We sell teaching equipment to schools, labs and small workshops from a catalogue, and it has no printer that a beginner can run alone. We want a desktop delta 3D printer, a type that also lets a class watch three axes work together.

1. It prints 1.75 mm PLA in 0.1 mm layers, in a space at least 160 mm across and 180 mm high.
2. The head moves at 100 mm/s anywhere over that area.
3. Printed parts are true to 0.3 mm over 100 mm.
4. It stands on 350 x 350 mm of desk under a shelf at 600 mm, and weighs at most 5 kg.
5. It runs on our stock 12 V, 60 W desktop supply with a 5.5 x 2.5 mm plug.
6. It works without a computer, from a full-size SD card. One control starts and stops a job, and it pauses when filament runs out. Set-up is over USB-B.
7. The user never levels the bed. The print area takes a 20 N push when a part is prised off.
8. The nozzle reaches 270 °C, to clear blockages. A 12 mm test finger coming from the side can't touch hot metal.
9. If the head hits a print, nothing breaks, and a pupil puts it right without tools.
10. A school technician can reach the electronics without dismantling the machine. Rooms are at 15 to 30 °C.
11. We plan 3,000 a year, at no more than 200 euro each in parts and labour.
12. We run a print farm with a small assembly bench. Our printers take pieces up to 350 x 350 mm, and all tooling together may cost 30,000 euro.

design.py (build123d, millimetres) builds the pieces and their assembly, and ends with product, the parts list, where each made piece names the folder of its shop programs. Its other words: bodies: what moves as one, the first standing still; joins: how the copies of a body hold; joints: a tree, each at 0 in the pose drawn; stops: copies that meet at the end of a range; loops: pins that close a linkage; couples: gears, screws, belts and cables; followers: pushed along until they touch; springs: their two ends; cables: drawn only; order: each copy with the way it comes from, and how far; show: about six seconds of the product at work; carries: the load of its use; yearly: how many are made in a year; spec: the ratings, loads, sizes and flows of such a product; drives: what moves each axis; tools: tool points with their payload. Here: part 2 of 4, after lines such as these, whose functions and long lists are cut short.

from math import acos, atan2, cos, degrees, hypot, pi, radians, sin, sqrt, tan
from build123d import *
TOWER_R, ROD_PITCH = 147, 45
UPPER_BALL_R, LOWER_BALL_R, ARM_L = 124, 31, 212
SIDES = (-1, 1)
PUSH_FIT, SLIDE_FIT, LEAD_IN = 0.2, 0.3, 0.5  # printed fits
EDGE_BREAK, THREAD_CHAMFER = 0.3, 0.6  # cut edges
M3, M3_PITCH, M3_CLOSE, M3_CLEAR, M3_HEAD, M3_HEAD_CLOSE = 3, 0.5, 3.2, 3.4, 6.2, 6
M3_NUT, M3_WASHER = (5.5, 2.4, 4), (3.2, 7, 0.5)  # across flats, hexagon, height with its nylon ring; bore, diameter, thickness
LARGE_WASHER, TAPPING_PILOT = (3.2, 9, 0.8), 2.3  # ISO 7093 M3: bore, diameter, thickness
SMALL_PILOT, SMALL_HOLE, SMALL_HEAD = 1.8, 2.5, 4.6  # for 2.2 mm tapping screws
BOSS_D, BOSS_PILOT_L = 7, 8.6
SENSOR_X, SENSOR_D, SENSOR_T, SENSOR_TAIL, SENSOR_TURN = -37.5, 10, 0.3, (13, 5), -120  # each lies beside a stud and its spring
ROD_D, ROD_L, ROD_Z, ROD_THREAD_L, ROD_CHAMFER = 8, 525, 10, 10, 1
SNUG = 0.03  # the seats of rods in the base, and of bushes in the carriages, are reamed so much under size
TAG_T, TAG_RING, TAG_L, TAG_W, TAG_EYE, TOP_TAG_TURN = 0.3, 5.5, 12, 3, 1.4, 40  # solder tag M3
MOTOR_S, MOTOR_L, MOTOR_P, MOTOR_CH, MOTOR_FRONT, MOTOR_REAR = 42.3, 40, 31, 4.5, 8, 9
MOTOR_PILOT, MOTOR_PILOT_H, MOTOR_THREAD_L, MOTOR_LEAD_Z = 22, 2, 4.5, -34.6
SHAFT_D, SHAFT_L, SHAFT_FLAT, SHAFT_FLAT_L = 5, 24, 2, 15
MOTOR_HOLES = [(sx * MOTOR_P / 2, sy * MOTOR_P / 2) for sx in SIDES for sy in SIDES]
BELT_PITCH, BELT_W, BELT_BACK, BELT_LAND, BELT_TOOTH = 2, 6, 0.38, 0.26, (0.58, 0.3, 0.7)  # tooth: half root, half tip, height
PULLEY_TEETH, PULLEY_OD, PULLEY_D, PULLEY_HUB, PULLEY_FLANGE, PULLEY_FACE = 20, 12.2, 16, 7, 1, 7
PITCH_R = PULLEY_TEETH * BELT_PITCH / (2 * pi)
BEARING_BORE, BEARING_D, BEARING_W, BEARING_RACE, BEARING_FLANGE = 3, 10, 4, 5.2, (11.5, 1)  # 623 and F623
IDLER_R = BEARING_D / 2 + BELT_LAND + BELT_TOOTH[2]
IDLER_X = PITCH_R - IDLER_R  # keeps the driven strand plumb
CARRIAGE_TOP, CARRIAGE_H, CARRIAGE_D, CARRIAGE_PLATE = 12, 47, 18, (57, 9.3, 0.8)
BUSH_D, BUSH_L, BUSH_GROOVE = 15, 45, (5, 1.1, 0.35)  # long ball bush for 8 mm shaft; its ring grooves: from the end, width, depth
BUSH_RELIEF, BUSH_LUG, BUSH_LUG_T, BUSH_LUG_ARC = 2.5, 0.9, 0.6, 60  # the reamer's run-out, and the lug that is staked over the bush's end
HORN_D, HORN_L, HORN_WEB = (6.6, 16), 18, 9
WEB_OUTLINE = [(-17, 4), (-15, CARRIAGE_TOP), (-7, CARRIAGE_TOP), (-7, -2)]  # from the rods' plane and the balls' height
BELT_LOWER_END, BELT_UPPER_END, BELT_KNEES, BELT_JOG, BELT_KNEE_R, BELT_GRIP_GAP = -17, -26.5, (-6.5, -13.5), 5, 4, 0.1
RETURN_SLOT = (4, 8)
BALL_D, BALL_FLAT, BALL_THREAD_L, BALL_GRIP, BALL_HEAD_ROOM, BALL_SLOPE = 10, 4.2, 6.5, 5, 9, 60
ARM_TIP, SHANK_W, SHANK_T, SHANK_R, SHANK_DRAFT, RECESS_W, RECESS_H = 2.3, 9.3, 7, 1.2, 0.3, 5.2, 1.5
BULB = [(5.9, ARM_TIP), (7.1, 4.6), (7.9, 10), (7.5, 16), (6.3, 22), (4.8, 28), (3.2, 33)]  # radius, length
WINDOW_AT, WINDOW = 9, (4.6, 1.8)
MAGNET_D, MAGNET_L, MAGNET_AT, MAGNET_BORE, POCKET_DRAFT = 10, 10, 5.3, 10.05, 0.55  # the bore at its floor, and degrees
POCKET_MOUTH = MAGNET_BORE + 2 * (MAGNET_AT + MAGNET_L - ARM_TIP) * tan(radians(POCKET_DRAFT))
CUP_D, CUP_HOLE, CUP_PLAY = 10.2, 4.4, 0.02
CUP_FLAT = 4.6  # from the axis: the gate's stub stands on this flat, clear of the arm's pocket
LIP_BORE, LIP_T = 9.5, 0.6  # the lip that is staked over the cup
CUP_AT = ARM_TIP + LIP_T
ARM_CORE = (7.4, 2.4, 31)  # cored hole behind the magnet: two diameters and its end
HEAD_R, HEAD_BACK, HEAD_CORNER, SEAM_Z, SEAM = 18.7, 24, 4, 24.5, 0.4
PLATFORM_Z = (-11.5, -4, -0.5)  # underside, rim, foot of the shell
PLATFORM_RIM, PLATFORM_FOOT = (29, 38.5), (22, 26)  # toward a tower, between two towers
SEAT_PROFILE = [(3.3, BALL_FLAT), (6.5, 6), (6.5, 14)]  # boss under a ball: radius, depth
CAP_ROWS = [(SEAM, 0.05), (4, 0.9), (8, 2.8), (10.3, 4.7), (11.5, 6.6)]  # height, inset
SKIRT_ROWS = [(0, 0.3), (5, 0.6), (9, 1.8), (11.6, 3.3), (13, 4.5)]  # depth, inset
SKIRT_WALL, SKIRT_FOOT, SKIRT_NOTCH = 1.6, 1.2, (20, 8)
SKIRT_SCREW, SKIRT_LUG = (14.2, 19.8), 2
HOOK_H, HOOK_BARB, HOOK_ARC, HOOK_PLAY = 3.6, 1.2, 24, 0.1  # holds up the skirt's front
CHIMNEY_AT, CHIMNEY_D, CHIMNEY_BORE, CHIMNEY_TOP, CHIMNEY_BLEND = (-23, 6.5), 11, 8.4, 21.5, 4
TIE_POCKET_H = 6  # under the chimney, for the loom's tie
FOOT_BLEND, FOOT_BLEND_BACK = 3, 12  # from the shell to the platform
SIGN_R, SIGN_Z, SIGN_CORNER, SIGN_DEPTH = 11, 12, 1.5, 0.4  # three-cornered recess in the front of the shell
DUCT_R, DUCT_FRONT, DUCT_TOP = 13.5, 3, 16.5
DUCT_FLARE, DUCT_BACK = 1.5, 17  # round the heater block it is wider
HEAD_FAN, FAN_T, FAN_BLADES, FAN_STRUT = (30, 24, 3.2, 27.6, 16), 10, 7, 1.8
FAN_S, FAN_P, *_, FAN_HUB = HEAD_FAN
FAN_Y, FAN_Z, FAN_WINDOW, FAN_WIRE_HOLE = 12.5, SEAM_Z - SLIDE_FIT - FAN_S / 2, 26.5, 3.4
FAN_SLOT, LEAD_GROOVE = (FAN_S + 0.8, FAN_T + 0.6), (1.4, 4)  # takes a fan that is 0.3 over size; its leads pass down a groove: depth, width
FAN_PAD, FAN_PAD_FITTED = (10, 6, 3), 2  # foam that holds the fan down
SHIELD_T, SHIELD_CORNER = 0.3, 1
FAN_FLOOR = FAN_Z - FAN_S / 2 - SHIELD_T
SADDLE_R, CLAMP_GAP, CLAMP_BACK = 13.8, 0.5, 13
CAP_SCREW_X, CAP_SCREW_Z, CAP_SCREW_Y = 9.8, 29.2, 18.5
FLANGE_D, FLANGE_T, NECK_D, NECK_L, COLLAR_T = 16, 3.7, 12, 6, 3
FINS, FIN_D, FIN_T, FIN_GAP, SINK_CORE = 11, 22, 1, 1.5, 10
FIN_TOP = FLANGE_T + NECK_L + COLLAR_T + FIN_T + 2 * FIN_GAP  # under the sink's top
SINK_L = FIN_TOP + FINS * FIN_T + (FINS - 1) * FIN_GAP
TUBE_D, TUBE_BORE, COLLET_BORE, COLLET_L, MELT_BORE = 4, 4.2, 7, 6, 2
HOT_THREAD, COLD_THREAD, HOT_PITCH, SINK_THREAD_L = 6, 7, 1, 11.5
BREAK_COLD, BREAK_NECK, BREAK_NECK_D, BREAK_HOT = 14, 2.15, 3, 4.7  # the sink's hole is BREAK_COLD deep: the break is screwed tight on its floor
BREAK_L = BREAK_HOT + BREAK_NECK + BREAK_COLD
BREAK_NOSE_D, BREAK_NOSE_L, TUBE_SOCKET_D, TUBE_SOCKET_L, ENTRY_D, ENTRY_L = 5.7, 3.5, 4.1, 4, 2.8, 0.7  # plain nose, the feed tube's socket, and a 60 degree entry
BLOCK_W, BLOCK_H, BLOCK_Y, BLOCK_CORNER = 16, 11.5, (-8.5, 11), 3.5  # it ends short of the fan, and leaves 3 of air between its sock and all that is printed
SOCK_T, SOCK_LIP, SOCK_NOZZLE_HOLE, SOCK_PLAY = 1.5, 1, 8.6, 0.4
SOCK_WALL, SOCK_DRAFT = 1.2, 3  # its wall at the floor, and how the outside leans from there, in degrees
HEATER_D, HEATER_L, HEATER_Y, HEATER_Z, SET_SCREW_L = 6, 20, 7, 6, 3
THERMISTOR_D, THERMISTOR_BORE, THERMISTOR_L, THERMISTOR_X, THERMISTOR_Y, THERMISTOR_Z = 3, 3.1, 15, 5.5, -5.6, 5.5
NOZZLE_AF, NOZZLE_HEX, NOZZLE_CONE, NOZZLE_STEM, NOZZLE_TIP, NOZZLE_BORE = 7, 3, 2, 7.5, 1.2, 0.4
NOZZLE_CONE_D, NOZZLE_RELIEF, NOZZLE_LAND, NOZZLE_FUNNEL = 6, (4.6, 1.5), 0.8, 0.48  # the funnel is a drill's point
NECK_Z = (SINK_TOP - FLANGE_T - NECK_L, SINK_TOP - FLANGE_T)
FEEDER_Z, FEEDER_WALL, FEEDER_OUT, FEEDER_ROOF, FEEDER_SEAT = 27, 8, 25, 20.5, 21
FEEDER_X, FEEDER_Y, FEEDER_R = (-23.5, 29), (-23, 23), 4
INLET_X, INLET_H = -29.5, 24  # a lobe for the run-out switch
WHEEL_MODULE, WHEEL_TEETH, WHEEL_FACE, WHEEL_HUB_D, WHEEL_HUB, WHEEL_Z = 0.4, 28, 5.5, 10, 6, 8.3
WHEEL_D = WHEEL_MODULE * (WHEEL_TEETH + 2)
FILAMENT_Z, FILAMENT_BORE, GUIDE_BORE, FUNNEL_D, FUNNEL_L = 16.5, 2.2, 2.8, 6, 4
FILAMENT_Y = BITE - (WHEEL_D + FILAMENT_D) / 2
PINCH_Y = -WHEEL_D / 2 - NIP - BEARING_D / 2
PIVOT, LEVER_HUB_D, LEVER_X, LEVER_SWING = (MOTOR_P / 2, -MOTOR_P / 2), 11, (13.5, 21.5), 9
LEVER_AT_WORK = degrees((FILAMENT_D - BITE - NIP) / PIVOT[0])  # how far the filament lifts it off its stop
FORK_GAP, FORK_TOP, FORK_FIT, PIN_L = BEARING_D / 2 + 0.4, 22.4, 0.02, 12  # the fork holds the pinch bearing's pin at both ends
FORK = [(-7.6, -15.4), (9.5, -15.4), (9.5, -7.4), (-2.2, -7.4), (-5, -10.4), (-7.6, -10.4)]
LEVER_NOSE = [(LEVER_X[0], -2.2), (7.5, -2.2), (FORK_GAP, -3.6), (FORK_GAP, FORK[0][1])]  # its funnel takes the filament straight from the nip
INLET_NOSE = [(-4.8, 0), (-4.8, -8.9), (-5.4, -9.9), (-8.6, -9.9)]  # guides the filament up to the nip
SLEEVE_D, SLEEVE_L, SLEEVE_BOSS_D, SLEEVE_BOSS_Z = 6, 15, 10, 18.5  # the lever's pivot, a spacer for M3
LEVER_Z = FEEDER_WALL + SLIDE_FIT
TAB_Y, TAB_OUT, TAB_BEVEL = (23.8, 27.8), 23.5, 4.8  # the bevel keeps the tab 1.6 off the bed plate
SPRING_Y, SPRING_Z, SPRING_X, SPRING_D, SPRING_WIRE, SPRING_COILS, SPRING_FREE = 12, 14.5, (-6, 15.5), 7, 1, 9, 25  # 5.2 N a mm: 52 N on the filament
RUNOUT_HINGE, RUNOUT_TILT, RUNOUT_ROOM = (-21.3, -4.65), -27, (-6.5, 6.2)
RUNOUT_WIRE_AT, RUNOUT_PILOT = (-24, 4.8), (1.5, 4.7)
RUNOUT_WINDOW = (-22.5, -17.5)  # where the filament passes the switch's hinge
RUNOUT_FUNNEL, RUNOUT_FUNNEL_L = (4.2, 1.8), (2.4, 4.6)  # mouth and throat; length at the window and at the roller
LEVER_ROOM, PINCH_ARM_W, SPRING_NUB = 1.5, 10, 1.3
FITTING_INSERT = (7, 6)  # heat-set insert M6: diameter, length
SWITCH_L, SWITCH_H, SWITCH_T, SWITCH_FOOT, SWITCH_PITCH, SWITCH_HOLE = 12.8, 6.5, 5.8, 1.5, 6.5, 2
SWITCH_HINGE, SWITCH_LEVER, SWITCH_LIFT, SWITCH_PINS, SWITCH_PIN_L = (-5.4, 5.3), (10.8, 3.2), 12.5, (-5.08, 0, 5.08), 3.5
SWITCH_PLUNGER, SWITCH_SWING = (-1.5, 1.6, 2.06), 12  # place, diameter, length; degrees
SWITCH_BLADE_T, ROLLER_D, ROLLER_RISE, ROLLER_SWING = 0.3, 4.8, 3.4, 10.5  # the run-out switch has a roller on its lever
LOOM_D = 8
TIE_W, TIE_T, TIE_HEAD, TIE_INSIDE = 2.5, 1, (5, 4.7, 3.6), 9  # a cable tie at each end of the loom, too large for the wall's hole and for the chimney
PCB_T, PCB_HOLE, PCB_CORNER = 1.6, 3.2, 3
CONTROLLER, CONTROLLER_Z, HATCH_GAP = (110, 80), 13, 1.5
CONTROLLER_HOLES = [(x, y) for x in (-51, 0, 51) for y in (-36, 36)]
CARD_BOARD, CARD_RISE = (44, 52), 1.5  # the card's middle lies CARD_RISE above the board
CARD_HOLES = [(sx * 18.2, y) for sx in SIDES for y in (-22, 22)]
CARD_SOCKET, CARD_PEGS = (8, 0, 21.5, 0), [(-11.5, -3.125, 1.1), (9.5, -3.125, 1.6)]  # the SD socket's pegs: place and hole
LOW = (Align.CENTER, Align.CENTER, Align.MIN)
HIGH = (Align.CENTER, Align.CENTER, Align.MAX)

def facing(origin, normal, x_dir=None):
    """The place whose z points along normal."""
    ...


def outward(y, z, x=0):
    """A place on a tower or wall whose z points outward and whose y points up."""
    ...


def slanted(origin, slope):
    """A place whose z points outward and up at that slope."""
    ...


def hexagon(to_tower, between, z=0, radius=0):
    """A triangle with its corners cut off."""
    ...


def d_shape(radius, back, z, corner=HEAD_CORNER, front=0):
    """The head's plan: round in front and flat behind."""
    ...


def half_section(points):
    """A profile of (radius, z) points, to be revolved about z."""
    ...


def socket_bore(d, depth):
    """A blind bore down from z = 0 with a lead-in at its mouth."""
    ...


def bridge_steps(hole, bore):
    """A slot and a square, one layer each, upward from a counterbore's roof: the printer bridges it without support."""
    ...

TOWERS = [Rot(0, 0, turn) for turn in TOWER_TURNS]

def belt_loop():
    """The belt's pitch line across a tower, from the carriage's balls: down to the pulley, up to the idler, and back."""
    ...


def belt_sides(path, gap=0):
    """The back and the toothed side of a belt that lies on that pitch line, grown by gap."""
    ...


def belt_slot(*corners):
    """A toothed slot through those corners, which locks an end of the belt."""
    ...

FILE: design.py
def make_belt():
    back, teeth = belt_sides(belt_loop())
    with BuildPart() as belt:
        extrude(Plane.XZ * Face(Wire.make_polygon(back), [Wire.make_polygon(teeth)]), BELT_W / 2, both=True)
    return belt.part


UPPER_BALLS = [slanted((side * ROD_PITCH / 2, UPPER_BALL_R - TOWER_R, 0), BALL_SLOPE) for side in SIDES]  # z points into the horn
LOWER_BALLS = [tower * slanted((side * ROD_PITCH / 2, LOWER_BALL_R, 0), BALL_SLOPE) * Rot(180, 0, 0) for tower in TOWERS for side in SIDES]


def ball_screw_hole():
    """Seat and counterbore for the screw that holds a ball, along z from the ball's centre."""
    with BuildPart() as hole:
        Cylinder(M3_CLEAR / 2, BALL_FLAT + BALL_GRIP, align=LOW)
        with Locations((0, 0, BALL_FLAT + BALL_GRIP)):
            Cylinder(M3_HEAD / 2, BALL_HEAD_ROOM, align=LOW)
        with Locations((0, 0, BALL_FLAT)):
            Cone(BALL_D / 2 + 2, HORN_D[0] / 2, BALL_FLAT, align=HIGH)
    return hole.part


BUSH_SEATS = [Pos(side * ROD_PITCH / 2, 0, CARRIAGE_TOP - CARRIAGE_H) * Rot(0, 0, 90 + 90 * side - BUSH_LUG_ARC / 2) for side in SIDES]  # their mouths; x is where the lug begins


def bush_lug():
    """Staked over a bush's end with a hot tool, where the carriage is thickest."""
    r = (BUSH_D - SNUG) / 2
    with BuildPart() as lug:
        revolve(half_section([(r - BUSH_LUG, 0), (r + LEAD_IN, 0), (r, LEAD_IN), (r, BUSH_LUG_T), (r - BUSH_LUG, BUSH_LUG_T)]), Axis.Z, BUSH_LUG_ARC)
    return lug.part


def carriage_body():
    """The carriage before its bushes are staked in."""
    bottom, face = CARRIAGE_TOP - CARRIAGE_H, -CARRIAGE_D / 2
    with BuildPart() as carriage:
        with BuildSketch(Plane.XY.offset(bottom)):
            SlotCenterToCenter(ROD_PITCH, CARRIAGE_D)
            RectangleRounded(*CARRIAGE_PLATE, align=(Align.CENTER, Align.MIN))
        extrude(amount=CARRIAGE_H)
        with Locations(*[ball * Pos(0, 0, BALL_FLAT) for ball in UPPER_BALLS]):
            Cone(HORN_D[0] / 2, HORN_D[1] / 2, HORN_L - BALL_FLAT, align=LOW)
        with BuildSketch(*[Plane.YZ.offset(side * ROD_PITCH / 2) for side in SIDES]):  # webs from the horns to the bushes
            with BuildLine():
                Polyline(*WEB_OUTLINE)
                RadiusArc(WEB_OUTLINE[-1], WEB_OUTLINE[0], -HORN_WEB)
            make_face()
        extrude(amount=HORN_WEB / 2, both=True)
        split(bisect_by=Plane.XY.offset(CARRIAGE_TOP), keep=Keep.BOTTOM)
        with Locations(*UPPER_BALLS):
            add(ball_screw_hole(), mode=Mode.SUBTRACT)
        with Locations(*BUSH_SEATS):  # reamed for a light press, with a relief under the shoulder
            add(socket_bore(BUSH_D - SNUG, BUSH_LUG_T + BUSH_L), rotation=(180, 0, 0), mode=Mode.SUBTRACT)
            Cylinder(ROD_D / 2 + 1, CARRIAGE_H, align=LOW, mode=Mode.SUBTRACT)
            with Locations((0, 0, BUSH_LUG_T + BUSH_L)):
                Cylinder((BUSH_D + SLIDE_FIT) / 2, BUSH_RELIEF, align=HIGH, mode=Mode.SUBTRACT)
        with Locations((IDLER_X - IDLER_R, 0, bottom)):
            Box(*RETURN_SLOT, CARRIAGE_H, align=LOW, mode=Mode.SUBTRACT)
        above, below = CARRIAGE_TOP + BELT_PITCH * 1.5, bottom - BELT_PITCH * 1.5
        for slot in (belt_slot((PITCH_R, above), (PITCH_R, BELT_KNEES[0]), (PITCH_R - BELT_JOG, BELT_KNEES[1]), (PITCH_R - BELT_JOG, BELT_UPPER_END)),
                     belt_slot((PITCH_R, BELT_LOWER_END), (PITCH_R, below))):
            extrude(slot, BELT_W / 2 - face, dir=(0, 1, 0), mode=Mode.SUBTRACT)
        with Locations((PITCH_R - BELT_LAND, 0, BELT_KNEES[0] + BELT_PITCH)):  # room for the spare end between the slots
            Box(BELT_PITCH - SLIDE_FIT, BELT_W, BELT_KNEES[0] - BELT_LOWER_END + 2 * BELT_PITCH, align=HIGH, mode=Mode.SUBTRACT)
    return carriage.part


def make_carriage():
    with BuildPart() as carriage:
        add(carriage_body())
        with Locations(*BUSH_SEATS):
            add(bush_lug())
    return carriage.part


ARM_ENDS = [Pos(0, 0, 0), Pos(0, 0, ARM_L) * Rot(180, 0, 0)]  # z points into the arm


def arm_pocket():
    """The room for cup and magnet, and the cored hole behind them."""
    floor = MAGNET_AT + MAGNET_L
    with BuildPart() as pocket:
        revolve(half_section([(0, ARM_TIP), (POCKET_MOUTH / 2, ARM_TIP), (MAGNET_BORE / 2, floor),
                              (ARM_CORE[0] / 2, floor), (ARM_CORE[1] / 2, ARM_CORE[2]), (0, ARM_CORE[2])]), Axis.Z)
    return pocket.part


def arm_body():
    """The arm before its ends are hollowed: a shank with a recess in each broad face, and two bulbs."""
    start = BULB[-3][1]
    with BuildPart() as bulb:
        with BuildSketch(Plane.XZ):
            with BuildLine():
                Spline(*BULB)
                Polyline(BULB[-1], (0, BULB[-1][1]), (0, ARM_TIP), BULB[0])
            make_face()
        revolve(axis=Axis.Z)
    with BuildPart() as arm:
        with BuildSketch(Plane.XY.offset(start)) as section:
            Polygon((SHANK_W / 2, 0), (SHANK_W / 2 - SHANK_DRAFT, SHANK_T / 2), (RECESS_W / 2, SHANK_T / 2), (RECESS_W / 2 - RECESS_H / 2, SHANK_T / 2 - RECESS_H),
                    (0, SHANK_T / 2 - RECESS_H), (0, 0), align=None)
            fillet(section.vertices().group_by(Axis.Y)[-1].sort_by(Axis.X)[-1], SHANK_R)
            mirror(about=Plane.YZ)
            mirror(about=Plane.XZ)
        extrude(amount=ARM_L - 2 * start, dir=(0, 0, 1))
        with Locations(*ARM_ENDS):
            add(Rot(0, 0, 45) * bulb.part)
        with BuildSketch(*[Plane(end * Pos(0, side * (MAGNET_BORE / 2 - 1), WINDOW_AT) * Rot(-90 * side, 0, 0)) for end in ARM_ENDS for side in SIDES]):
            SlotOverall(*WINDOW, rotation=90)  # windows left by the pins that steady the cores
        extrude(amount=BULB[2][0] / 2 + 1, taper=-3, mode=Mode.SUBTRACT)
    return arm.part


def make_arm():
    with BuildPart() as arm:
        add(arm_body())
        with Locations(*ARM_ENDS):
            add(arm_pocket(), mode=Mode.SUBTRACT)
            with Locations((0, 0, ARM_TIP)):  # the rim is staked over the cup with a hot tool
                add(ring(LIP_BORE, POCKET_MOUTH + PUSH_FIT, LIP_T))
    return arm.part


def make_ball_cup():
    """Keeps the ball just off the magnet; the origin is the ball's centre."""
    with BuildPart() as cup:
        with Locations((0, 0, CUP_AT)):
            Cone(CUP_D / 2, CUP_D / 2 - (MAGNET_AT - CUP_AT) * tan(radians(POCKET_DRAFT)), MAGNET_AT - CUP_AT, align=LOW)
        chamfer(cup.edges().filter_by(GeomType.CIRCLE).sort_by(Axis.Z)[-1], EDGE_BREAK)
        Sphere(BALL_D / 2 + CUP_PLAY, mode=Mode.SUBTRACT)
        Cylinder(CUP_HOLE / 2, MAGNET_AT, align=LOW, mode=Mode.SUBTRACT)
        split(bisect_by=Plane.YZ.offset(CUP_FLAT), keep=Keep.BOTTOM)
    return cup.part


# ---------------------------------------------------------------- head

FAN_AT = facing((0, FAN_Y, FAN_Z), (0, 1, 0), (0, 0, 1))  # its leads leave toward the chimney
CAP_SCREWS = [outward(CAP_SCREW_Y, CAP_SCREW_Z, side * CAP_SCREW_X) for side in SIDES]
SKIRT_SCREWS = [Pos(side * SKIRT_SCREW[0], SKIRT_SCREW[1], PLATFORM_Z[0]) for side in SIDES]
FAN_WIRE_WAY = [Vector(-FAN_S / 2, FAN_Y + 0.5, FAN_Z), Vector(CHIMNEY_AT[0] + 1, CHIMNEY_AT[1] - 1, FAN_Z + 4)]
FAN_MIDDLE = Pos(0, FAN_Y + FAN_T / 2)
FAN_PAD_AT = FAN_MIDDLE * Pos(0, 0, FAN_Z + FAN_S / 2 + FAN_PAD_FITTED)


def neck_seat():
    """The room for the sink's groove mount; the ledge is bevelled underneath so that it prints without support."""
    wide, low, high = FLANGE_D / 2 + SLIDE_FIT, NECK_Z[0], NECK_Z[1]
    with BuildPart() as seat:
        revolve(half_section([(0, DUCT_TOP), (wide, DUCT_TOP), (wide, low - SLIDE_FIT), (NECK_D / 2, low + (FLANGE_D - NECK_D) / 2), (NECK_D / 2, high), (0, high)]), Axis.Z)
    return seat.part


def tie_pocket():
    """Up into the chimney's foot: the loom's tie lies here, and takes the loom's pull and twist off the leads."""
    wide, narrow = LOOM_D / 2 + TIE_T + PUSH_FIT, CHIMNEY_BORE / 2
    with BuildPart() as pocket:
        revolve(half_section([(0, 0), (wide, 0), (wide, TIE_POCKET_H - wide + narrow), (narrow, TIE_POCKET_H), (0, TIE_POCKET_H)]), Axis.Z)
        Box(TIE_HEAD[0] + 2 * PUSH_FIT, LOOM_D / 2 + TIE_HEAD[2] + PUSH_FIT, TIE_POCKET_H, align=(Align.CENTER, Align.MAX, Align.MIN))
    return pocket.part


def sign_recess():
    with BuildPart() as recess:
        with BuildSketch(Plane.XZ) as outline:
            with Locations((0, SIGN_Z)):
                RegularPolygon(SIGN_R, 3, rotation=90)
            fillet(outline.vertices(), SIGN_CORNER)
        extrude(amount=HEAD_R + 1)
        Cylinder(HEAD_R - SIGN_DEPTH, SEAM_Z, align=LOW, mode=Mode.SUBTRACT)
    return recess.part


def skirt_hook(play=0, inward=0):
    """A tongue on the skirt's front rim with a barb that points forward; grown by play and inward, it is its pocket under the platform."""
    outer, arc = HEAD_R - SKIRT_ROWS[0][1], HOOK_ARC + 40 * play
    inner, top = outer - SKIRT_WALL - inward, HOOK_H + 3 * play
    with BuildPart() as hook:
        revolve(half_section([(inner, 0), (outer + play, 0), (outer + play, HOOK_BARB), (outer + HOOK_BARB + 3 * play, 2 * HOOK_BARB + 2 * play), (outer + HOOK_BARB + 3 * play, top), (inner, top)]), Axis.Z, arc)
    return Pos(0, 0, PLATFORM_Z[0]) * Rot(0, 0, -90 - arc / 2) * hook.part


def make_head_body():
    under, rim, foot = PLATFORM_Z
    with BuildPart() as body:
        extrude(d_shape(HEAD_R, HEAD_BACK, rim), SEAM_Z - rim)
        chamfer(body.edges().group_by(Axis.Z)[-1], SEAM)
        loft([hexagon(PLATFORM_RIM[0] - 1, PLATFORM_RIM[1] - 1, under), hexagon(*PLATFORM_RIM, under + 1.2), hexagon(*PLATFORM_RIM, rim), hexagon(*PLATFORM_FOOT, foot)], ruled=True)
        for ball in LOWER_BALLS:
            revolve(ball * half_section([(0, BALL_FLAT), *SEAT_PROFILE, (0, SEAT_PROFILE[-1][1])]), Axis(ball))
        split(bisect_by=Plane.XY.offset(under), keep=Keep.TOP)
        with BuildSketch(Plane.XZ) as blend:
            with Locations((HEAD_R, foot)):
                Rectangle(FOOT_BLEND, FOOT_BLEND, align=Align.MIN)
                with Locations((FOOT_BLEND, FOOT_BLEND)):
                    Circle(FOOT_BLEND, mode=Mode.SUBTRACT)
        revolve(axis=Axis((0, 0, 0), (0, 0, -1)), revolution_arc=180)
        extrude(blend.sketch, FOOT_BLEND_BACK, dir=(0, 1, 0))
        with Locations((*CHIMNEY_AT, rim)):  # the chimney's sides run straight into the shell
            Cylinder(CHIMNEY_D / 2, CHIMNEY_TOP - rim, align=LOW)
            Box(CHIMNEY_D / 2, CHIMNEY_D, CHIMNEY_TOP - rim, align=(Align.MIN, Align.CENTER, Align.MIN))
        with BuildSketch(Plane.XY.offset(rim)):  # and blend into it behind
            with Locations((-HEAD_R - CHIMNEY_BLEND, CHIMNEY_AT[1] + CHIMNEY_D / 2 + CHIMNEY_BLEND)):
                Rectangle(CHIMNEY_BLEND, CHIMNEY_BLEND, align=(Align.MIN, Align.MAX))
                Circle(CHIMNEY_BLEND, mode=Mode.SUBTRACT)
        extrude(amount=CHIMNEY_TOP - rim)
        add(sign_recess(), mode=Mode.SUBTRACT)
        with BuildSketch(Plane.XY.offset(SEAM_Z)):  # saddle: the front half of the neck clamp
            Circle(SADDLE_R)
            with Locations((0, -CLAMP_GAP)):
                Rectangle(2 * HEAD_R, HEAD_R, align=(Align.CENTER, Align.MIN), mode=Mode.SUBTRACT)
        extrude(amount=NECK_Z[1] - SEAM_Z)
        wide = FLANGE_D / 2 + SLIDE_FIT  # air duct round the fins, open downward
        loft([d_shape(DUCT_R + DUCT_FLARE, DUCT_BACK, under, 0.5, DUCT_FRONT - DUCT_FLARE), d_shape(DUCT_R, DUCT_BACK, FAN_FLOOR, 0.5, DUCT_FRONT),
              d_shape(DUCT_R, DUCT_BACK, DUCT_TOP, 0.5, DUCT_FRONT), d_shape(wide + 0.2, DUCT_BACK, SEAM_Z, 0.5)], ruled=True, mode=Mode.SUBTRACT)
        add(neck_seat(), mode=Mode.SUBTRACT)
        add(skirt_hook(HOOK_PLAY, SKIRT_WALL), mode=Mode.SUBTRACT)
        with Locations(FAN_MIDDLE * Pos(0, 0, FAN_FLOOR)):  # fan slot
            Box(*FAN_SLOT, 2 * FAN_S, align=LOW, mode=Mode.SUBTRACT)
        with BuildSketch(Plane(FAN_MIDDLE * Pos(0, -SLIDE_FIT, SEAM_Z - LEAD_IN))):  # its lead-in spares the thin rear wall
            Rectangle(FAN_SLOT[0], FAN_SLOT[1] - 2 * SLIDE_FIT)
        extrude(amount=LEAD_IN, taper=-45, mode=Mode.SUBTRACT)
        with Locations((-FAN_SLOT[0] / 2, FAN_WIRE_WAY[0].Y, FAN_Z - FAN_WIRE_HOLE)):  # the fan's leads come down this groove to their hole
            Box(*LEAD_GROOVE, FAN_S, align=(Align.MAX, Align.CENTER, Align.MIN), mode=Mode.SUBTRACT)
        with BuildSketch(Plane(outward(FAN_Y + FAN_T, FAN_Z))):
            RegularPolygon(FAN_WINDOW / 2, 8, major_radius=False, rotation=22.5)
            with Locations(*[(side * FAN_P / 2, FAN_P / 2) for side in SIDES]):
                Circle(M3_CLEAR / 2)
        extrude(amount=FAN_T, mode=Mode.SUBTRACT)
        with Locations((*CHIMNEY_AT, under)):
            Cylinder(CHIMNEY_BORE / 2, CHIMNEY_TOP - under, align=LOW, mode=Mode.SUBTRACT)
            add(tie_pocket(), mode=Mode.SUBTRACT)
        with Locations(facing((FAN_WIRE_WAY[0] + FAN_WIRE_WAY[1]) / 2, FAN_WIRE_WAY[1] - FAN_WIRE_WAY[0])):
            Cylinder(FAN_WIRE_HOLE / 2, (FAN_WIRE_WAY[1] - FAN_WIRE_WAY[0]).length + 2, mode=Mode.SUBTRACT)
        with Locations(*LOWER_BALLS):
            add(ball_screw_hole(), mode=Mode.SUBTRACT)
        with Locations(*[outward(0, CAP_SCREW_Z, side * CAP_SCREW_X) for side in SIDES]):
            Cylinder(TAPPING_PILOT / 2, SADDLE_R, align=HIGH, mode=Mode.SUBTRACT)
        with Locations(*SKIRT_SCREWS):
            Cylinder(SMALL_PILOT / 2, FAN_FLOOR - under, align=LOW, mode=Mode.SUBTRACT)
    return body.part


def make_neck_clamp():
    """The rear half of the clamp on the sink's neck."""
    with BuildPart() as clamp:
        with BuildSketch(Plane.XY.offset(SEAM_Z)):
            with Locations((0, CLAMP_GAP)):
                RectangleRounded(2 * SADDLE_R, CLAMP_BACK - CLAMP_GAP, 1.2, align=(Align.CENTER, Align.MIN))
        extrude(amount=NECK_Z[1] - SEAM_Z)
        add(neck_seat(), mode=Mode.SUBTRACT)
        with Locations(*CAP_SCREWS):
            Cylinder(M3_CLOSE / 2, CAP_SCREW_Y, align=HIGH, mode=Mode.SUBTRACT)
    return clamp.part


def make_head_cap():
    with BuildPart() as cap:
        rows = [d_shape(HEAD_R - inset, HEAD_BACK - inset, SEAM_Z + height) for height, inset in CAP_ROWS]
        loft(rows)
        loft([d_shape(HEAD_R - SEAM, HEAD_BACK - SEAM, SEAM_Z), rows[0]])
        extrude(d_shape(SADDLE_R + PUSH_FIT, CLAMP_BACK, SEAM_Z, 1), NECK_Z[1] + PUSH_FIT - SEAM_Z, mode=Mode.SUBTRACT)
        with Locations((0, 0, NECK_Z[1] + PUSH_FIT)):
            add(socket_bore(FLANGE_D + PUSH_FIT, FLANGE_T), rotation=(180, 0, 0), mode=Mode.SUBTRACT)
        with Locations(*CAP_SCREWS):
            Cylinder(M3_HEAD_CLOSE / 2, HEAD_BACK, align=LOW, mode=Mode.SUBTRACT)
            Cylinder(M3_CLOSE / 2, CAP_SCREW_Y - CLAMP_BACK, align=HIGH, mode=Mode.SUBTRACT)
        with Locations(FAN_PAD_AT):  # seat of the pad that holds the fan down
            Box(FAN_PAD[0] + 2 * SLIDE_FIT, FAN_PAD[1] + 2 * SLIDE_FIT, FAN_PAD[2], align=HIGH, mode=Mode.SUBTRACT)
    return cap.part


def make_fan_shield():
    """Bright steel on the floor of the fan's slot keeps the heater block's radiation off the fan's frame."""
    with BuildPart() as shield:
        with BuildSketch():
            RectangleRounded(*[size - 2 * SLIDE_FIT for size in FAN_SLOT], SHIELD_CORNER)
        extrude(amount=SHIELD_T)
    return shield.part


def skirt_loft(wall=0):
    """The skirt's outside, or the room inside that wall."""
    with BuildPart() as shape:
        loft([d_shape(HEAD_R - inset - wall, HEAD_BACK - inset - wall, PLATFORM_Z[0] - depth, HEAD_CORNER - wall) for depth, inset in SKIRT_ROWS])
    return shape.part


def make_head_skirt():
    """Shrouds the heater block; the fan's air passes between them and leaves round the nozzle. It hooks in at the front and is screwed at the rear."""
    height, inset = SKIRT_ROWS[-1]
    with BuildPart() as room:
        add(skirt_loft(SKIRT_WALL))
        extrude(d_shape(HEAD_R - inset - SKIRT_FOOT, HEAD_BACK - inset - SKIRT_FOOT, PLATFORM_Z[0], HEAD_CORNER - SKIRT_FOOT), -height)
        with Locations(*SKIRT_SCREWS):  # leaves a post in each rear corner
            Cylinder(BOSS_D / 2, height, align=HIGH, mode=Mode.SUBTRACT)
    with BuildPart() as skirt:
        add(skirt_loft())
        add(room.part, mode=Mode.SUBTRACT)
        add(skirt_hook())
        with Locations(*SKIRT_SCREWS):
            Cylinder(SMALL_HOLE / 2, SKIRT_LUG, align=HIGH, mode=Mode.SUBTRACT)
            with Locations((0, 0, -SKIRT_LUG)):
                Cylinder(SMALL_HEAD / 2, height, align=HIGH, mode=Mode.SUBTRACT)
                add(bridge_steps(SMALL_HOLE, SMALL_HEAD), mode=Mode.SUBTRACT)
        with Locations((-HEAD_R, (HEATER_Y + THERMISTOR_Y) / 2 + 1, PLATFORM_Z[0])):  # way out for the heater's and thermistor's leads
            Box(HEAD_R, *SKIRT_NOTCH, align=HIGH, mode=Mode.SUBTRACT)
    return skirt.part


def make_heat_sink():
    """From its top face downward."""
    with BuildPart() as sink:
        Cylinder(SINK_CORE / 2, SINK_L, align=HIGH)
        Cylinder(FLANGE_D / 2, FLANGE_T, align=HIGH)
        Cylinder(NECK_D / 2, FLANGE_T + NECK_L, align=HIGH)
        with Locations((0, 0, -FLANGE_T - NECK_L)):
            Cylinder(FLANGE_D / 2, COLLAR_T, align=HIGH)
        with Locations((0, 0, FIN_GAP + FIN_T - FIN_TOP)):
            Cylinder(FLANGE_D / 2, FIN_T, align=HIGH)
        with Locations(*[(0, 0, -FIN_TOP - k * (FIN_T + FIN_GAP)) for k in range(FINS)]):
            Cylinder(FIN_D / 2, FIN_T, align=HIGH)
        chamfer(sink.edges().sort_by(Axis.Z)[-1], EDGE_BREAK)
        Cylinder(TUBE_BORE / 2, SINK_L, align=HIGH, mode=Mode.SUBTRACT)
        Cylinder(COLLET_BORE / 2, COLLET_L, align=HIGH, mode=Mode.SUBTRACT)
        with Locations((0, 0, -SINK_L)):
            Cylinder(COLD_THREAD / 2, SINK_THREAD_L, align=LOW, mode=Mode.SUBTRACT)
            Cylinder((COLD_THREAD - HOT_PITCH) / 2, BREAK_COLD, align=LOW, mode=Mode.SUBTRACT)
    return sink.part


def make_heat_break():
    """From its hot end upward. Its nose bears on the floor of the sink's hole and takes the end of the feed tube."""
    with BuildPart() as throat:
        Cylinder(HOT_THREAD / 2, BREAK_HOT, align=LOW)
        chamfer(throat.edges().sort_by(Axis.Z)[0], THREAD_CHAMFER)
        Cylinder(BREAK_NECK_D / 2, BREAK_HOT + BREAK_NECK, align=LOW)
        with Locations((0, 0, BREAK_HOT + BREAK_NECK)):
            add(ring(0, COLD_THREAD, BREAK_COLD - BREAK_NOSE_L, THREAD_CHAMFER))
        with Locations((0, 0, BREAK_L)):
            Cylinder(BREAK_NOSE_D / 2, BREAK_NOSE_L, align=HIGH)
            CounterBoreHole(MELT_BORE / 2, TUBE_SOCKET_D / 2, TUBE_SOCKET_L)
            with Locations((0, 0, -TUBE_SOCKET_L)):
                Cone(MELT_BORE / 2, ENTRY_D / 2, ENTRY_L, align=HIGH, mode=Mode.SUBTRACT)
    return throat.part


def block_plan(grow=0, z=0):
    """The heater block from above, with its front corners cut off, grown all round."""
    with BuildSketch(Plane.XY.offset(z)) as plan:
        with Locations((0, sum(BLOCK_Y) / 2)):
            Rectangle(BLOCK_W, BLOCK_Y[1] - BLOCK_Y[0])
        chamfer(plan.vertices().group_by(Axis.Y)[0], BLOCK_CORNER)
        if grow:
            offset(amount=grow)
    return plan.sketch

def make_heater_block():
    """From its underside, about the nozzle's axis. A set screw from below holds each cartridge."""
    with BuildPart() as block:
        extrude(block_plan(), BLOCK_H)
        Hole(HOT_THREAD / 2)
        for y, z, d in ((HEATER_Y, HEATER_Z, HEATER_D), (THERMISTOR_Y, THERMISTOR_Z, THERMISTOR_BORE)):
            with Locations(facing((0, y, z), (1, 0, 0))):
                Hole(d / 2)
            with Locations((0, y)):
                Cylinder(M3 / 2, z, align=LOW, mode=Mode.SUBTRACT)
    return block.part


def sock_outside():
    with BuildPart() as outside:
        extrude(block_plan(SOCK_WALL, -SOCK_T), SOCK_T + BLOCK_H + SOCK_LIP, taper=-SOCK_DRAFT)
        fillet(outside.edges().group_by(Axis.Z)[0], SOCK_LIP)
    return outside.part


def make_block_sock():
    """Keeps the fan's air off the heater block, and the block's heat off the shell. It is pushed on from below, and two lips hook over the block."""
    length, side = BLOCK_Y[1] - BLOCK_Y[0], BLOCK_W / 2 + 2 * SOCK_T
    with BuildPart() as sock:
        add(sock_outside())
        extrude(block_plan(), BLOCK_H, mode=Mode.SUBTRACT)
        with BuildSketch(Plane.XY.offset(BLOCK_H)):
            add(block_plan())
            with Locations((0, sum(BLOCK_Y) / 2)):
                Rectangle(BLOCK_W, length - 2 * SOCK_LIP, mode=Mode.INTERSECT)
        extrude(amount=SOCK_LIP, mode=Mode.SUBTRACT)
        for y, z, d, reach in ((HEATER_Y, HEATER_Z, HEATER_D, 2 * side), (THERMISTOR_Y, THERMISTOR_Z, THERMISTOR_D, side)):
            with BuildSketch(Plane.YZ.offset(-side)):
                SlotCenterPoint((y, BLOCK_H), (y, z), d + SOCK_PLAY)
            extrude(amount=reach, mode=Mode.SUBTRACT)
        Cylinder(SOCK_NOZZLE_HOLE / 2, SOCK_T, align=HIGH, mode=Mode.SUBTRACT)
    return sock.part


def make_nozzle():
    """From its tip upward: M6 stem and 7 mm hexagon, as nozzles for 1.75 mm filament have."""
    shoulder = NOZZLE_CONE + NOZZLE_HEX
    with BuildPart() as nozzle:
        Cone(NOZZLE_TIP / 2, NOZZLE_CONE_D / 2, NOZZLE_CONE, align=LOW)
        with BuildSketch(Plane.XY.offset(NOZZLE_CONE)):
            RegularPolygon(NOZZLE_AF / 2, 6, major_radius=False)
        extrude(amount=NOZZLE_HEX)
        with Locations((0, 0, shoulder)):
            Cylinder(NOZZLE_RELIEF[0] / 2, NOZZLE_RELIEF[1], align=LOW)
        with Locations((0, 0, shoulder + NOZZLE_STEM)):
            Cylinder(HOT_THREAD / 2, NOZZLE_STEM - NOZZLE_RELIEF[1], align=HIGH)
        chamfer(nozzle.edges().sort_by(Axis.Z)[-1], THREAD_CHAMFER)
        revolve(half_section([(0, 0), (NOZZLE_BORE / 2, 0), (NOZZLE_BORE / 2, NOZZLE_LAND), (MELT_BORE / 2, NOZZLE_LAND + NOZZLE_FUNNEL),
                              (MELT_BORE / 2, shoulder + NOZZLE_STEM), (0, shoulder + NOZZLE_STEM)]), Axis.Z, mode=Mode.SUBTRACT)
    return nozzle.part


# ---------------------------------------------------------------- feeder

FILAMENT = facing((0, FILAMENT_Y, FILAMENT_Z), (1, 0, 0))  # z runs with the filament
SPRING_AT = facing((SPRING_X[0], SPRING_Y, SPRING_Z), (1, 0, 0))
GUIDE = Pos(*PIVOT) * Rot(0, 0, -LEVER_AT_WORK) * Pos(-PIVOT[0], -PIVOT[1]) * FILAMENT  # in line with it when the lever is at work
RUNOUT = Pos(*RUNOUT_HINGE, FILAMENT_Z + SWITCH_T / 2) * Rot(180, 0, RUNOUT_TILT) * Pos(-SWITCH_HINGE[0], -SWITCH_HINGE[1])
ROLLER = Location((*SWITCH_HINGE, SWITCH_T / 2), (0, 0, SWITCH_LIFT)) * Pos(SWITCH_LEVER[0], ROLLER_RISE)  # on its switch
RUNOUT_SCREWS = [RUNOUT * Pos(side * SWITCH_PITCH / 2, 0) for side in SIDES]
FEEDER_SCREWS = MOTOR_HOLES[:3]


def runout_room():
    """The room for the run-out switch and its roller, with a guide left between them. Wherever the filament's end crosses it, going either way, it meets a funnel."""
    roller, (mouth, throat) = (RUNOUT * ROLLER).position, RUNOUT_FUNNEL
    with BuildPart() as room:
        with Locations(RUNOUT * Pos(0, RUNOUT_ROOM[0])):
            Box(SWITCH_L + 4 * PUSH_FIT, RUNOUT_ROOM[1] - RUNOUT_ROOM[0], FEEDER_OUT, align=(Align.CENTER, Align.MIN, Align.MIN))
        with Locations(RUNOUT * Location(SWITCH_HINGE, SWITCH_LIFT) * Pos(0, SWITCH_BLADE_T / 2 + SLIDE_FIT)):
            Box(SWITCH_L, ROLLER_D / 2, FEEDER_OUT, align=(Align.MIN, Align.MAX, Align.MIN))
        with BuildSketch(Plane.XY.offset(RUNOUT.position.Z)):
            SlotCenterPoint((roller.X, roller.Y + ROLLER_D / 4), (roller.X, roller.Y), ROLLER_D + 2 * SLIDE_FIT)
            with Locations((RUNOUT_WINDOW[0], FILAMENT_Y - mouth / 2 - PUSH_FIT)):
                Rectangle(RUNOUT_WINDOW[1] - RUNOUT_WINDOW[0], mouth + 1, align=Align.MIN)
        extrude(amount=-FEEDER_OUT)
        for side, x in zip(SIDES, RUNOUT_WINDOW):
            for start, length in zip((x, roller.X), RUNOUT_FUNNEL_L):
                with Locations(facing((start, FILAMENT_Y, FILAMENT_Z), (side, 0, 0))):
                    Cone(mouth / 2, throat / 2, length, align=LOW)
    return room.part


def make_feeder_body():
    """A cup that the base's wall closes."""
    lever_front = PIVOT[0] - (PIVOT[0] - LEVER_X[0]) / cos(radians(LEVER_SWING)) - (FEEDER_Y[1] - PIVOT[1]) * tan(radians(LEVER_SWING))
    with BuildPart() as body:
        with BuildSketch(Plane.XY.offset(FEEDER_WALL)):
            with Locations((FEEDER_X[0], FEEDER_Y[0])):
                RectangleRounded(FEEDER_X[1] - FEEDER_X[0], FEEDER_Y[1] - FEEDER_Y[0], FEEDER_R, align=Align.MIN)
            with Locations((INLET_X, 0)):
                RectangleRounded(-INLET_X, INLET_H, FEEDER_R, align=(Align.MIN, Align.CENTER))
        extrude(amount=FEEDER_OUT - FEEDER_WALL)
        chamfer(body.edges().group_by(Axis.Z)[-1], 1)
        with BuildSketch(Plane.XY.offset(FEEDER_WALL)):  # room for lever, pinch bearing and spring
            low = PIVOT[1] - LEVER_HUB_D / 2 - SLIDE_FIT
            Polygon((INLET_NOSE[-1][0], low), (LEVER_X[1] + LEVER_ROOM, low), (LEVER_X[1] + LEVER_ROOM, SPRING_Y), (LEVER_X[1], SPRING_Y + 2), (LEVER_X[1], FEEDER_Y[1]),
                    (lever_front, FEEDER_Y[1]), (lever_front, WHEEL_D / 2), *INLET_NOSE, align=None)
            with Locations((SPRING_X[0], SPRING_Y)):
                Rectangle(SPRING_X[1] - SPRING_X[0], SPRING_D + 2 * SLIDE_FIT, align=(Align.MIN, Align.CENTER))
        extrude(amount=FEEDER_ROOF - FEEDER_WALL, mode=Mode.SUBTRACT)
        with BuildSketch(Plane.XY.offset(FEEDER_ROOF)):  # room for the fork's outer cheek
            Polygon((INLET_NOSE[-1][0], low), (FORK[1][0] + SLIDE_FIT, low), (FORK[1][0] + SLIDE_FIT, 0), *INLET_NOSE, align=None)
        extrude(amount=FORK_TOP + SLIDE_FIT - FEEDER_ROOF, mode=Mode.SUBTRACT)
        with Locations((*PIVOT, SLEEVE_BOSS_Z)):  # carries the pivot's outer end
            Cylinder(SLEEVE_BOSS_D / 2, FEEDER_SEAT - SLEEVE_BOSS_Z, align=LOW)
            Hole((SLEEVE_D + PUSH_FIT) / 2)
        with Locations(SPRING_AT):  # seats the spring's fixed end
            Cone(SPRING_D / 2 - SPRING_WIRE - PUSH_FIT, SPRING_WIRE, SPRING_NUB, align=LOW)
        Hole(WHEEL_D / 2 + 0.8)
        add(runout_room(), mode=Mode.SUBTRACT)
        with Locations(*RUNOUT_SCREWS):
            Cylinder(RUNOUT_PILOT[0] / 2, RUNOUT_PILOT[1], align=HIGH, mode=Mode.SUBTRACT)
        with Locations(FILAMENT):
            Cylinder(FILAMENT_BORE / 2, 3 * FEEDER_X[1], mode=Mode.SUBTRACT)
            with Locations((0, 0, INLET_X)):  # the inlet's funnel
                Cone(FILAMENT_BORE, FILAMENT_BORE / 2, FILAMENT_BORE / 2, align=LOW, mode=Mode.SUBTRACT)
            with Locations((0, 0, LEVER_X[1])):
                Cylinder(FITTING_INSERT[0] / 2, FEEDER_X[1], align=LOW, mode=Mode.SUBTRACT)
        with Locations(*[(x, y, FEEDER_OUT) for x, y in FEEDER_SCREWS if (x, y) != PIVOT]):
            CounterBoreHole(M3_CLEAR / 2, M3_HEAD / 2, FEEDER_OUT - FEEDER_SEAT)
            with Locations(Pos(0, 0, FEEDER_SEAT - FEEDER_OUT) * Rot(180, 0, 0)):
                add(bridge_steps(M3_CLEAR, M3_HEAD), mode=Mode.SUBTRACT)
    return body.part


def make_feeder_lever():
    """A bell crank: the spring presses its bearing on the filament, and the tab frees it. Only the tab shows."""
    seat = FILAMENT_Z - BEARING_W / 2
    with BuildPart() as lever:
        with BuildSketch(Plane.XY.offset(LEVER_Z)):
            SlotCenterPoint((PIVOT[0] / 2, (PIVOT[1] + PINCH_Y) / 2), (0, PINCH_Y), PINCH_ARM_W)
        extrude(amount=seat - SLIDE_FIT - LEVER_Z)
        with BuildSketch(Plane.XY.offset(LEVER_Z)):
            with Locations(PIVOT):
                Circle(LEVER_HUB_D / 2)
            Polygon(PIVOT, (PIVOT[0] + LEVER_HUB_D / 2, PIVOT[1]), (LEVER_X[1], FILAMENT_Y), (LEVER_X[1], TAB_Y[0]), (LEVER_X[0], TAB_Y[0]), *LEVER_NOSE, align=None)
        extrude(amount=FEEDER_ROOF - SLIDE_FIT - LEVER_Z)
        with BuildSketch(Plane.XY.offset(LEVER_Z)) as tab:
            with Locations((LEVER_X[0], TAB_Y[0])):
                Rectangle(LEVER_X[1] - LEVER_X[0], TAB_Y[1] - TAB_Y[0], align=Align.MIN)
            fillet(tab.vertices().group_by(Axis.Y)[-1], 1.5)
        extrude(amount=TAB_OUT - LEVER_Z)
        chamfer(lever.edges().group_by(Axis.Z)[-1], 1)
        with BuildSketch(Plane.YZ.offset(LEVER_X[0])):
            Polygon((TAB_Y[1] - TAB_BEVEL, LEVER_Z), (TAB_Y[1], LEVER_Z), (TAB_Y[1], LEVER_Z + TAB_BEVEL), align=None)
        extrude(amount=LEVER_X[1] - LEVER_X[0], mode=Mode.SUBTRACT)
        with BuildSketch(Plane.XY.offset(LEVER_Z)):
            Polygon(*FORK, align=None)
        extrude(amount=FORK_TOP - LEVER_Z)
        with Locations((0, PINCH_Y, seat - SLIDE_FIT)):
            Box(2 * FORK_GAP, 2 * FORK_GAP, SLIDE_FIT + BEARING_W + M3_WASHER[2], align=LOW, mode=Mode.SUBTRACT)
            Cylinder(BEARING_RACE / 2 + 0.4, SLIDE_FIT, align=LOW)
        with Locations((0, PINCH_Y, FORK_TOP)):
            add(socket_bore(BEARING_BORE - FORK_FIT, PIN_L), mode=Mode.SUBTRACT)
        with Locations((FORK[1][0], PIVOT[1], SLEEVE_BOSS_Z - SLIDE_FIT)):
            Box(2 * LEVER_HUB_D, LEVER_HUB_D + 2 * SLIDE_FIT, FEEDER_ROOF, align=(Align.MIN, Align.CENTER, Align.MIN), mode=Mode.SUBTRACT)
        with Locations((*PIVOT, SLEEVE_BOSS_Z - SLIDE_FIT)):
            add(socket_bore(SLEEVE_D + SLIDE_FIT, FEEDER_ROOF), mode=Mode.SUBTRACT)
        with Locations(GUIDE * Pos(0, 0, FORK_GAP - 1)):
            Cylinder(GUIDE_BORE / 2, FEEDER_X[1], align=LOW, mode=Mode.SUBTRACT)
            Cone(FUNNEL_D / 2, GUIDE_BORE / 2, FUNNEL_L, align=LOW, mode=Mode.SUBTRACT)
        with Locations(SPRING_AT):
            Cylinder(SPRING_D / 2 + SLIDE_FIT, SPRING_X[1] - SPRING_X[0], align=LOW, mode=Mode.SUBTRACT)
    return lever.part


def make_drive_wheel():
    """Fine involute teeth bite the filament; a set screw bears on the shaft's flat."""
    pitch_r, pressure = WHEEL_MODULE * WHEEL_TEETH / 2, radians(20)
    root_r, base_r = pitch_r - 1.25 * WHEEL_MODULE, pitch_r * cos(pressure)
    involute = lambda angle: tan(angle) - angle
    half = lambda r: pi / (2 * WHEEL_TEETH) + involute(pressure) - involute(acos(min(base_r / r, 1)))
    flank = [(r * cos(half(r)), r * sin(half(r))) for r in (root_r - 0.05, pitch_r, WHEEL_D / 2)]
    with BuildSketch() as tooth:
        with BuildLine():
            upper, lower = ThreePointArc(*flank), ThreePointArc(*[(x, -y) for x, y in flank])
            Line(upper @ 0, lower @ 0)
            Line(upper @ 1, lower @ 1)
        make_face()
    with BuildPart() as wheel:
        Cylinder(WHEEL_HUB_D / 2, WHEEL_HUB, align=LOW)
        with BuildSketch(Plane.XY.offset(WHEEL_HUB)):
            Circle(root_r)
            with PolarLocations(0, WHEEL_TEETH):
                add(tooth.sketch)
        extrude(amount=WHEEL_FACE)
        with Locations(Rot(180, 0, 0)):
            Hole(SHAFT_D / 2)
            Cone(SHAFT_D / 2, SHAFT_D / 2 + EDGE_BREAK, EDGE_BREAK, align=HIGH, mode=Mode.SUBTRACT)
        with Locations(facing((0, 0, WHEEL_HUB / 2), (0, 1, 0))):
            Cylinder(M3 / 2, WHEEL_D, align=LOW, mode=Mode.SUBTRACT)
    return wheel.part


def make_feeder_spring():
    return ring(SPRING_D - 2 * SPRING_WIRE, SPRING_D, SPRING_X[1] - SPRING_X[0])


# ---------------------------------------------------------------- boards

def bare_board(size, holes):
    with BuildPart() as board:
        with BuildSketch():
            RectangleRounded(*size, PCB_CORNER)
            with Locations(*holes):
                Circle(PCB_HOLE / 2, mode=Mode.SUBTRACT)
        extrude(amount=PCB_T)
    return board.part


def make_controller_board():
    return bare_board(CONTROLLER, CONTROLLER_HOLES)


def make_card_board():
    with BuildPart() as board:
        add(bare_board(CARD_BOARD, CARD_HOLES))
        for x, y, d in CARD_PEGS:
            with Locations((x, y)):
                Hole(d / 2)
    return board.part


# ---------------------------------------------------------------- bought parts

def ring(bore, d, length, edge=0):
    """A washer, sleeve or plain cylinder standing on z = 0."""
    with BuildPart() as part:
        Cylinder(d / 2, length, align=LOW)
        if edge:
            chamfer(part.edges().filter_by(GeomType.CIRCLE), edge)
        if bore:
            Hole(bore / 2)
    return part.part


SCREW_HEADS = {("ISO4762", 3): (5.5, 3, 2.5), ("ISO7380", 3): (5.7, 1.65, 2), ("TAPPING", 4.2): (8, 3.5, 0),
               ("TAPPING", 2.9): (5.5, 2.4, 0), ("TAPPING", 2.2): (4.2, 1.8, 0), ("TAPPING", 1.9): (3.6, 1.6, 0)}  # diameter, height, key


def make_screw(kind, d, length):
    head_d, head_h, key = SCREW_HEADS[kind, d]
    with BuildPart() as screw:
        tip = [(0, -length), (d * 0.1, -length), (d / 2, 0.8 * d - length)] if kind == "TAPPING" else [(0, -length), (d * 0.38, -length), (d / 2, 0.12 * d - length)]
        with BuildSketch(Plane.XZ):
            with BuildLine():
                rim = {"ISO4762": 0.9, "ISO7380": 0.15, "TAPPING": 0.46}[kind] * head_h
                crown = {"ISO4762": 0.45, "ISO7380": 0.24, "TAPPING": 0.32}[kind] * head_d
                Polyline((crown, head_h), (0, head_h), *tip, (d / 2, 0), (head_d / 2, 0), (head_d / 2, rim))
                RadiusArc((head_d / 2, rim), (crown, head_h), -0.7 * head_d)
            make_face()
        revolve(axis=Axis.Z)
        with BuildSketch(Plane.XY.offset(head_h)):
            if key:
                RegularPolygon(key / 2, 6, major_radius=False)
            else:
                Rectangle(d, d / 4)
                Rectangle(d / 4, d)
        extrude(amount=-0.55 * head_h, mode=Mode.SUBTRACT)
    return screw.part


def make_set_screw(length):
    with BuildPart() as screw:
        Cylinder(M3 / 2, length, align=HIGH)
        chamfer(screw.edges().sort_by(Axis.Z)[0], 0.35)
        with BuildSketch():
            RegularPolygon(0.75, 6, major_radius=False)
        extrude(amount=-1.2, mode=Mode.SUBTRACT)
    return screw.part


def make_nut(af, bore, height, z=0):
    with BuildPart() as nut:
        with BuildSketch(Plane.XY.offset(z)):
            RegularPolygon(af / 2, 6, major_radius=False)
            Circle(bore / 2, mode=Mode.SUBTRACT)
        extrude(amount=height)
    return nut.part


def make_lock_nut():
    with BuildPart() as nut:
        add(make_nut(M3_NUT[0], M3, M3_NUT[1]))
        Cylinder(M3_NUT[0] / 2 - 0.15, M3_NUT[2], align=LOW)
        fillet(nut.edges().sort_by(Axis.Z)[-1], 0.4)
        Hole(M3 / 2)
    return nut.part


def make_cable_tie():
    """Drawn shut round the loom, which runs along z, with its tail cut off."""
    with BuildPart() as tie:
        Cylinder(LOOM_D / 2 + TIE_T, TIE_W)
        with Locations((0, LOOM_D / 2)):
            Box(TIE_HEAD[0], TIE_HEAD[2], TIE_HEAD[1], align=(Align.CENTER, Align.MIN, Align.CENTER))
        Hole(LOOM_D / 2 + 0.02)
    return tie.part


def make_insert(size, d, length):
    with BuildPart() as insert:
        Cylinder(d / 2, length, align=HIGH)
        Hole(size / 2)
    return insert.part


def make_rod():
    with BuildPart() as rod:
        Cylinder(ROD_D / 2, ROD_L, align=LOW)
        chamfer(rod.edges().filter_by(GeomType.CIRCLE), ROD_CHAMFER)
        with Locations((0, 0, 0), (0, 0, ROD_L)):
            Cylinder(M3 / 2, 2 * ROD_THREAD_L, mode=Mode.SUBTRACT)
    return rod.part


def make_solder_tag():
    with BuildPart() as tag:
        with BuildSketch():
            Circle(TAG_RING / 2)
            SlotOverall(TAG_L, TAG_W, align=(Align.MIN, Align.CENTER))
            Circle(M3_CLOSE / 2, mode=Mode.SUBTRACT)
            with Locations((TAG_L - TAG_W / 2, 0)):
                Circle(TAG_EYE / 2, mode=Mode.SUBTRACT)
        extrude(amount=TAG_T)
    return tag.part


def motor_slice(top, length):
    with BuildPart() as part:
        with Locations((0, 0, top)):
            Box(MOTOR_S, MOTOR_S, length, align=HIGH)
        chamfer(part.edges().filter_by(Axis.Z), MOTOR_CH)
    return part.part


def make_motor_caps():
    with BuildPart() as caps:
        add(motor_slice(0, MOTOR_FRONT))
        add(motor_slice(MOTOR_REAR - MOTOR_L, MOTOR_REAR))
        Cylinder(MOTOR_PILOT / 2, MOTOR_PILOT_H, align=LOW)
        with Locations((0, 0, MOTOR_PILOT_H)):
            Cylinder(SHAFT_D / 2 + 0.1, MOTOR_PILOT_H + MOTOR_FRONT - 1, align=HIGH, mode=Mode.SUBTRACT)
        with Locations(*MOTOR_HOLES):
            Cylinder(M3 / 2, MOTOR_THREAD_L, align=HIGH, mode=Mode.SUBTRACT)
        with Locations((0, -MOTOR_S / 2, MOTOR_LEAD_Z)):  # where the four leads come out
            Box(6.3, 4, 3.4, mode=Mode.SUBTRACT)
        with Locations(*[(x, y, -MOTOR_L) for x, y in MOTOR_HOLES]):
            Cylinder(2.8, 1.2, align=LOW, mode=Mode.SUBTRACT)
    return caps.part


def make_motor_stator():
    return motor_slice(-MOTOR_FRONT, MOTOR_L - MOTOR_FRONT - MOTOR_REAR)


def make_motor_shaft():
    with BuildPart() as shaft:
        with Locations((0, 0, SHAFT_L)):
            Cylinder(SHAFT_D / 2, SHAFT_L + MOTOR_FRONT - 1.2, align=HIGH)
        chamfer(shaft.edges().sort_by(Axis.Z)[-1], 0.3)
        with Locations((0, SHAFT_FLAT, SHAFT_L)):
            Box(SHAFT_D, SHAFT_D, SHAFT_FLAT_L, align=(Align.CENTER, Align.MIN, Align.MAX), mode=Mode.SUBTRACT)
    return shaft.part


PULLEY_SCREWS = [facing((SHAFT_D / 2 + 5, 0, PULLEY_HUB / 2), (1, 0, 0)), facing((0, SHAFT_FLAT + 5, PULLEY_HUB / 2), (0, 1, 0))]


def make_pulley():
    with BuildPart() as pulley:
        Cylinder(PULLEY_D / 2, PULLEY_HUB + PULLEY_FLANGE, align=LOW)
        with BuildSketch(Plane.XY.offset(PULLEY_HUB + PULLEY_FLANGE)):
            Circle(PULLEY_OD / 2)
            with PolarLocations(PULLEY_OD / 2, PULLEY_TEETH, 180 / PULLEY_TEETH):
                RectangleRounded(1.5, 1.24, 0.45, mode=Mode.SUBTRACT)
        extrude(amount=PULLEY_FACE)
        with Locations((0, 0, PULLEY_HUB + PULLEY_FLANGE + PULLEY_FACE)):
            Cylinder(PULLEY_D / 2, PULLEY_FLANGE, align=LOW)
        Hole(SHAFT_D / 2)
        with Locations(*PULLEY_SCREWS):
            Cylinder(M3 / 2, 12, mode=Mode.SUBTRACT)
    return pulley.part


def make_bush():
    with BuildPart() as bush:
        add(ring(ROD_D + 0.04, BUSH_D, BUSH_L, 0.3))
        at, width, depth = BUSH_GROOVE
        with Locations((0, 0, at), (0, 0, BUSH_L - at - width)):
            add(ring(BUSH_D - 2 * depth, BUSH_D + 1, width), mode=Mode.SUBTRACT)
    return bush.part


def make_inner_ring():
    return ring(BEARING_BORE, BEARING_RACE, BEARING_W)


def make_outer_ring(flanged=False):
    with BuildPart() as outer:
        Cylinder(BEARING_D / 2, BEARING_W, align=LOW)
        if flanged:
            with Locations((0, 0, BEARING_W)):
                Cylinder(BEARING_FLANGE[0] / 2, BEARING_FLANGE[1], align=HIGH)
        Hole(BEARING_RACE / 2 + 0.05)
        with Locations((0, 0, 0), (0, 0, BEARING_W)):  # the shields lie below the faces
            Cylinder(BEARING_D / 2 - 0.8, 0.6, mode=Mode.SUBTRACT)
    return outer.part


def make_joint_ball():
    with BuildPart() as ball:
        Sphere(BALL_D / 2)
        split(bisect_by=Plane.XY.offset(BALL_FLAT), keep=Keep.BOTTOM)
        with Locations((0, 0, BALL_FLAT)):
            Cylinder(M3 / 2, BALL_THREAD_L, align=HIGH, mode=Mode.SUBTRACT)
    return ball.part


def make_switch_case():
    top = SWITCH_H - SWITCH_FOOT
    with BuildPart() as case:
        with Locations((0, top - SWITCH_H / 2)):
            Box(SWITCH_L, SWITCH_H, SWITCH_T, align=LOW)
        chamfer(case.edges().filter_by(Axis.Z), 0.2)
        with Locations(*[(side * SWITCH_PITCH / 2, 0) for side in SIDES]):
            Hole(SWITCH_HOLE / 2)
        with Locations((*SWITCH_HINGE, SWITCH_T / 2)):
            Cylinder(0.65, SWITCH_LEVER[1] + 0.2, mode=Mode.SUBTRACT)
        with Locations((SWITCH_PLUNGER[0], top - 1.4, SWITCH_T / 2)):
            Box(SWITCH_PLUNGER[1] + 0.9, 2.8, SWITCH_PLUNGER[1] + 0.1, mode=Mode.SUBTRACT)
    return case.part


def make_switch_lever():
    with BuildPart() as lever:
        with Locations(Location((*SWITCH_HINGE, SWITCH_T / 2), (0, 0, SWITCH_LIFT))):
            Cylinder(0.6, SWITCH_LEVER[1])
            Box(SWITCH_LEVER[0], SWITCH_BLADE_T, SWITCH_LEVER[1], align=(Align.MIN, Align.CENTER, Align.CENTER))
        with Locations(facing((SWITCH_PLUNGER[0], SWITCH_H - SWITCH_FOOT - 1, SWITCH_T / 2), (0, 1, 0))):
            Cylinder(SWITCH_PLUNGER[1] / 2, SWITCH_PLUNGER[2], align=LOW)
    return lever.part


def make_roller_lever():
    with BuildPart() as lever:
        add(make_switch_lever())
        with Locations(ROLLER):
            Cylinder(ROLLER_D / 2, SWITCH_LEVER[1] - 2 * SWITCH_BLADE_T)
            Cylinder(0.6, SWITCH_LEVER[1] + 0.4)
            with Locations(*[(0, -ROLLER_RISE - SWITCH_BLADE_T / 2, side * (SWITCH_LEVER[1] - SWITCH_BLADE_T) / 2) for side in SIDES]):
                Box(2, ROLLER_RISE + 0.9, SWITCH_BLADE_T, align=(Align.CENTER, Align.MIN, Align.CENTER))
    return lever.part


def make_switch_terminals():
    with BuildPart() as pins:
        with Locations(*[(x, -SWITCH_FOOT - SWITCH_PIN_L / 2, SWITCH_T / 2) for x in SWITCH_PINS]):
            Box(0.5, SWITCH_PIN_L, 1.2)
    return pins.part


def make_bed_sensor():
    with BuildPart() as sensor:
        with BuildSketch():
            Circle(SENSOR_D / 2)
            Rectangle(*SENSOR_TAIL, align=(Align.MIN, Align.CENTER))
        extrude(amount=SENSOR_T)
    return sensor.part


def make_rubber_foot(d, height):
    with BuildPart() as pad:
        Cone(d * 0.42, d / 2, height, align=HIGH)
    return pad.part


def make_foam_pad():
    with BuildPart() as pad:
        Box(*FAN_PAD, align=HIGH)
    return pad.part
